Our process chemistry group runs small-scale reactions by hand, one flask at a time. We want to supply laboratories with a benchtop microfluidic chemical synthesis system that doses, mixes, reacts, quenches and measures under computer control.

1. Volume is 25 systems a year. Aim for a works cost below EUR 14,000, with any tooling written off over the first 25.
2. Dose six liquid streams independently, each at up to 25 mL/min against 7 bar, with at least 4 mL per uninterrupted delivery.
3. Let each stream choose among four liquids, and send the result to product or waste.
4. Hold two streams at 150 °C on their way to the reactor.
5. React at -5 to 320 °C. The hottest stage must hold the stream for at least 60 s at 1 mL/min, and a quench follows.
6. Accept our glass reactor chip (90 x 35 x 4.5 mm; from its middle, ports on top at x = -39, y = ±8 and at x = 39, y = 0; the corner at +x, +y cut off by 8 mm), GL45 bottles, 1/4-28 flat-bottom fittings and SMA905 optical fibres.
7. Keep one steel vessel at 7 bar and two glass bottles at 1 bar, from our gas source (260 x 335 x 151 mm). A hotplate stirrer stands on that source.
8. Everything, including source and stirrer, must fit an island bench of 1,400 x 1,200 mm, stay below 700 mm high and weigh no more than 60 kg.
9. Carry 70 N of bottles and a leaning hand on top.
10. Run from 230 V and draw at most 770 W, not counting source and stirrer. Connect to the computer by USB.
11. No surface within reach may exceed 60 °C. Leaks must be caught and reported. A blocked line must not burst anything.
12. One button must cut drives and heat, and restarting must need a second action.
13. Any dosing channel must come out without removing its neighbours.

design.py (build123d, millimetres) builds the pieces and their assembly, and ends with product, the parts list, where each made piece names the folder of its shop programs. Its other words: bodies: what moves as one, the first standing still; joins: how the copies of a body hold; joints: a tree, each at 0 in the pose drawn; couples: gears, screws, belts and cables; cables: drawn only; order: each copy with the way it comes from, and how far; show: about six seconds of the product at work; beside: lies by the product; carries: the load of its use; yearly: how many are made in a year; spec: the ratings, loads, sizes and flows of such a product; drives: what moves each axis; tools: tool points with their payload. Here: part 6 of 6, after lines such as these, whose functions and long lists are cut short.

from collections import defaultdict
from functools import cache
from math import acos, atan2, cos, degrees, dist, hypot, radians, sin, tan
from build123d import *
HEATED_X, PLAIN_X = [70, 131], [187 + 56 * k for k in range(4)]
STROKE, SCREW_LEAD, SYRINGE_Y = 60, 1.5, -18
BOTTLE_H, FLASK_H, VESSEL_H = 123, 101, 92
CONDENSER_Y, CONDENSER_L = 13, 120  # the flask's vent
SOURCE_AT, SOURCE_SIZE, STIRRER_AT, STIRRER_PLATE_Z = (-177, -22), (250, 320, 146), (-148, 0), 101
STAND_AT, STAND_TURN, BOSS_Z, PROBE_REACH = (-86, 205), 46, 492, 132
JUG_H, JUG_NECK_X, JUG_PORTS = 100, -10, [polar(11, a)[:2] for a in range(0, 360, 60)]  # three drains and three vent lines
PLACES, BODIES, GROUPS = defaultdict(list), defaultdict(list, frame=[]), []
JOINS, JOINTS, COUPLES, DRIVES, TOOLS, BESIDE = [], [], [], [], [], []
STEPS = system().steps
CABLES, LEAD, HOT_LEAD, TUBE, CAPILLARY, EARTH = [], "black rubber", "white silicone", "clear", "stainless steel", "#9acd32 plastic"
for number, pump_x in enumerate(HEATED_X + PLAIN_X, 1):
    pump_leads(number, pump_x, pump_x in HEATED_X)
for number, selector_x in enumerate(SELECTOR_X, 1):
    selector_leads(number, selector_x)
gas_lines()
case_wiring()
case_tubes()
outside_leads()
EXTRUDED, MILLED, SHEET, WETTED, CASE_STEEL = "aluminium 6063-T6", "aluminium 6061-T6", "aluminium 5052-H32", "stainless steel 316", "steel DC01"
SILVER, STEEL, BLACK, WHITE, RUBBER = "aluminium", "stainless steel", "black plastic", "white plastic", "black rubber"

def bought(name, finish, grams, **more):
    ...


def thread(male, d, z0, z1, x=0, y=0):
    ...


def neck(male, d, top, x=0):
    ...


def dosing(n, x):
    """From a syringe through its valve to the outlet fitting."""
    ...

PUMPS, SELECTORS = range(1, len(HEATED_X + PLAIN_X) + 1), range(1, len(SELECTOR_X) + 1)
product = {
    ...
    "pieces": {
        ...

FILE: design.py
        "Gas filter": bought("in-line gas filter 5 um, 10 bar, three outlets", "#b5b5a8 plastic", 40, threads=[{"male": False, "d": 5, "pitch": 0.8, "from": [12, 0, 0], "to": [0, 0, 0]}]),
        "Pressure vessel": bought("stainless reagent pressure vessel 250 mL, 10 bar", "#b8babb paint", 400, material=WETTED, threads=[neck(True, 45, VESSEL_H)]),
        "Vessel lid": bought("stainless pressure cap, 10 bar, with seal, two tube fittings and an 8 bar relief valve", "#8c2440 paint", 130, material=WETTED, threads=[neck(False, 45, 0)]),
        "Bottle": bought("pressure-rated laboratory bottle 72 x 123, GL45, 1.5 bar", "clear", 190, material="glass", threads=[neck(True, 45, BOTTLE_H)]),
        "Flask": bought("laboratory bottle 100 mL, GL45", "clear", 110, material="glass", threads=[neck(True, 45, FLASK_H)]),
        "Bottle cap": bought("screw cap GL45 with two sealed ports and a 1.5 bar relief", "#b81f35 plastic", 16, threads=[neck(False, 45, 0)]),
        "Flask cap": bought("screw cap GL45 with two sealed ports and a vent port M10 x 1, 180 C", "#b81f35 plastic", 16, threads=[neck(False, 45, 0), thread(False, 10, 4, 0, 0, CONDENSER_Y)]),
        "Condenser": bought("air condenser 10 x 120, glass, M10 x 1 stem, open at the top through a carbon plug", "clear", 14, material="glass", threads=[thread(True, 10, 0, -4)]),
        "Jug": bought("HDPE waste jug 400 mL", WHITE, 55, threads=[neck(True, 38, JUG_H, JUG_NECK_X)]),
        "Jug cap": bought("screw cap 38 with six ports and a carbon vent filter", "#1f5fd6 plastic", 6, threads=[neck(False, 38, 0)]),
        "Spill canister": bought("HDPE canister 500 mL, low, vented, with ten ports", WHITE, 50),
        "Pressure source": bought("pressure source 7 bar, 230 V 60 W", "#e4e6e6 paint", 2900),
        "Source front": bought("pressure source 7 bar, 230 V 60 W", "#0a36a8 paint", 200),
        "Source bezel": bought("pressure source 7 bar, 230 V 60 W", "#77798a plastic", 100),
        "Stirrer": bought("hotplate stirrer 230 V 500 W with thermostat and thermal fuse", "#d3d8d8 paint", 2400, threads=[thread(False, 6, 78, 64, STAND_AT[0] - STIRRER_AT[0], STAND_AT[1] - STIRRER_AT[1])]),
        "Stand rod": bought("stand rod 6 x 365, M6", STEEL, 80, threads=[thread(True, 6, 0, -11)]),
        "Boss head": bought("boss head clamp for 6 and 5 mm rods", BLACK, 25),
        "Stand arm": bought("stand rod 5 x 190", STEEL, 30),
        "Probe holder": bought("probe clamp for 5 mm rod", BLACK, 12),
        "Stirrer probe": bought("Pt1000 probe 3 x 230", "#404040 plastic", 20),
    },
    "bodies": dict(BODIES),
    "joins": JOINS,
    "joints": JOINTS,
    "couples": COUPLES,
    "drives": DRIVES,
    "tools": TOOLS,
    "cables": CABLES,
    "order": GROUPS + STEPS,
    "beside": BESIDE,
    "carries": [{"on": ["Top shelf-1"], "newtons": 70}],  # full bottles, and a hand
    "show": [
        {"move": {f"plunger {n}": STROKE if n % 2 else 0.6 * STROKE for n in PUMPS}, "seconds": 2.5, "steady": True},
        {"move": {**{f"valve {n}": -90 if n <= len(HEATED_X) else 180 for n in PUMPS}, **{f"selector {n}": -90 for n in SELECTORS}}, "seconds": 0.6},
        {"move": {f"plunger {n}": 0 for n in PUMPS}, "seconds": 2.5, "steady": True},
        {"move": {**{f"valve {n}": 0 for n in PUMPS}, **{f"selector {n}": 0 for n in SELECTORS}}, "seconds": 0.6},
    ],
    "spec": {"grams": 45000, "volts": 230, "watts": 770,
             "hot": {f"{piece}-{n}": celsius for piece, celsius in (("Syringe heater", 150), ("Coil heater", 320)) for n in (1, 2)} | {"Inlet heater-1": 150, "Stirrer-1": 120},
             "work": [{"drive": f"plunger {n}", "by": "motor", "out": f"plunger {n}", "travel": STROKE, "newtons": 80, "rated": 250} for n in PUMPS],
             "flows": [dosing(n, x) for n, x in enumerate(PLAIN_X, len(HEATED_X) + 1)]},
}
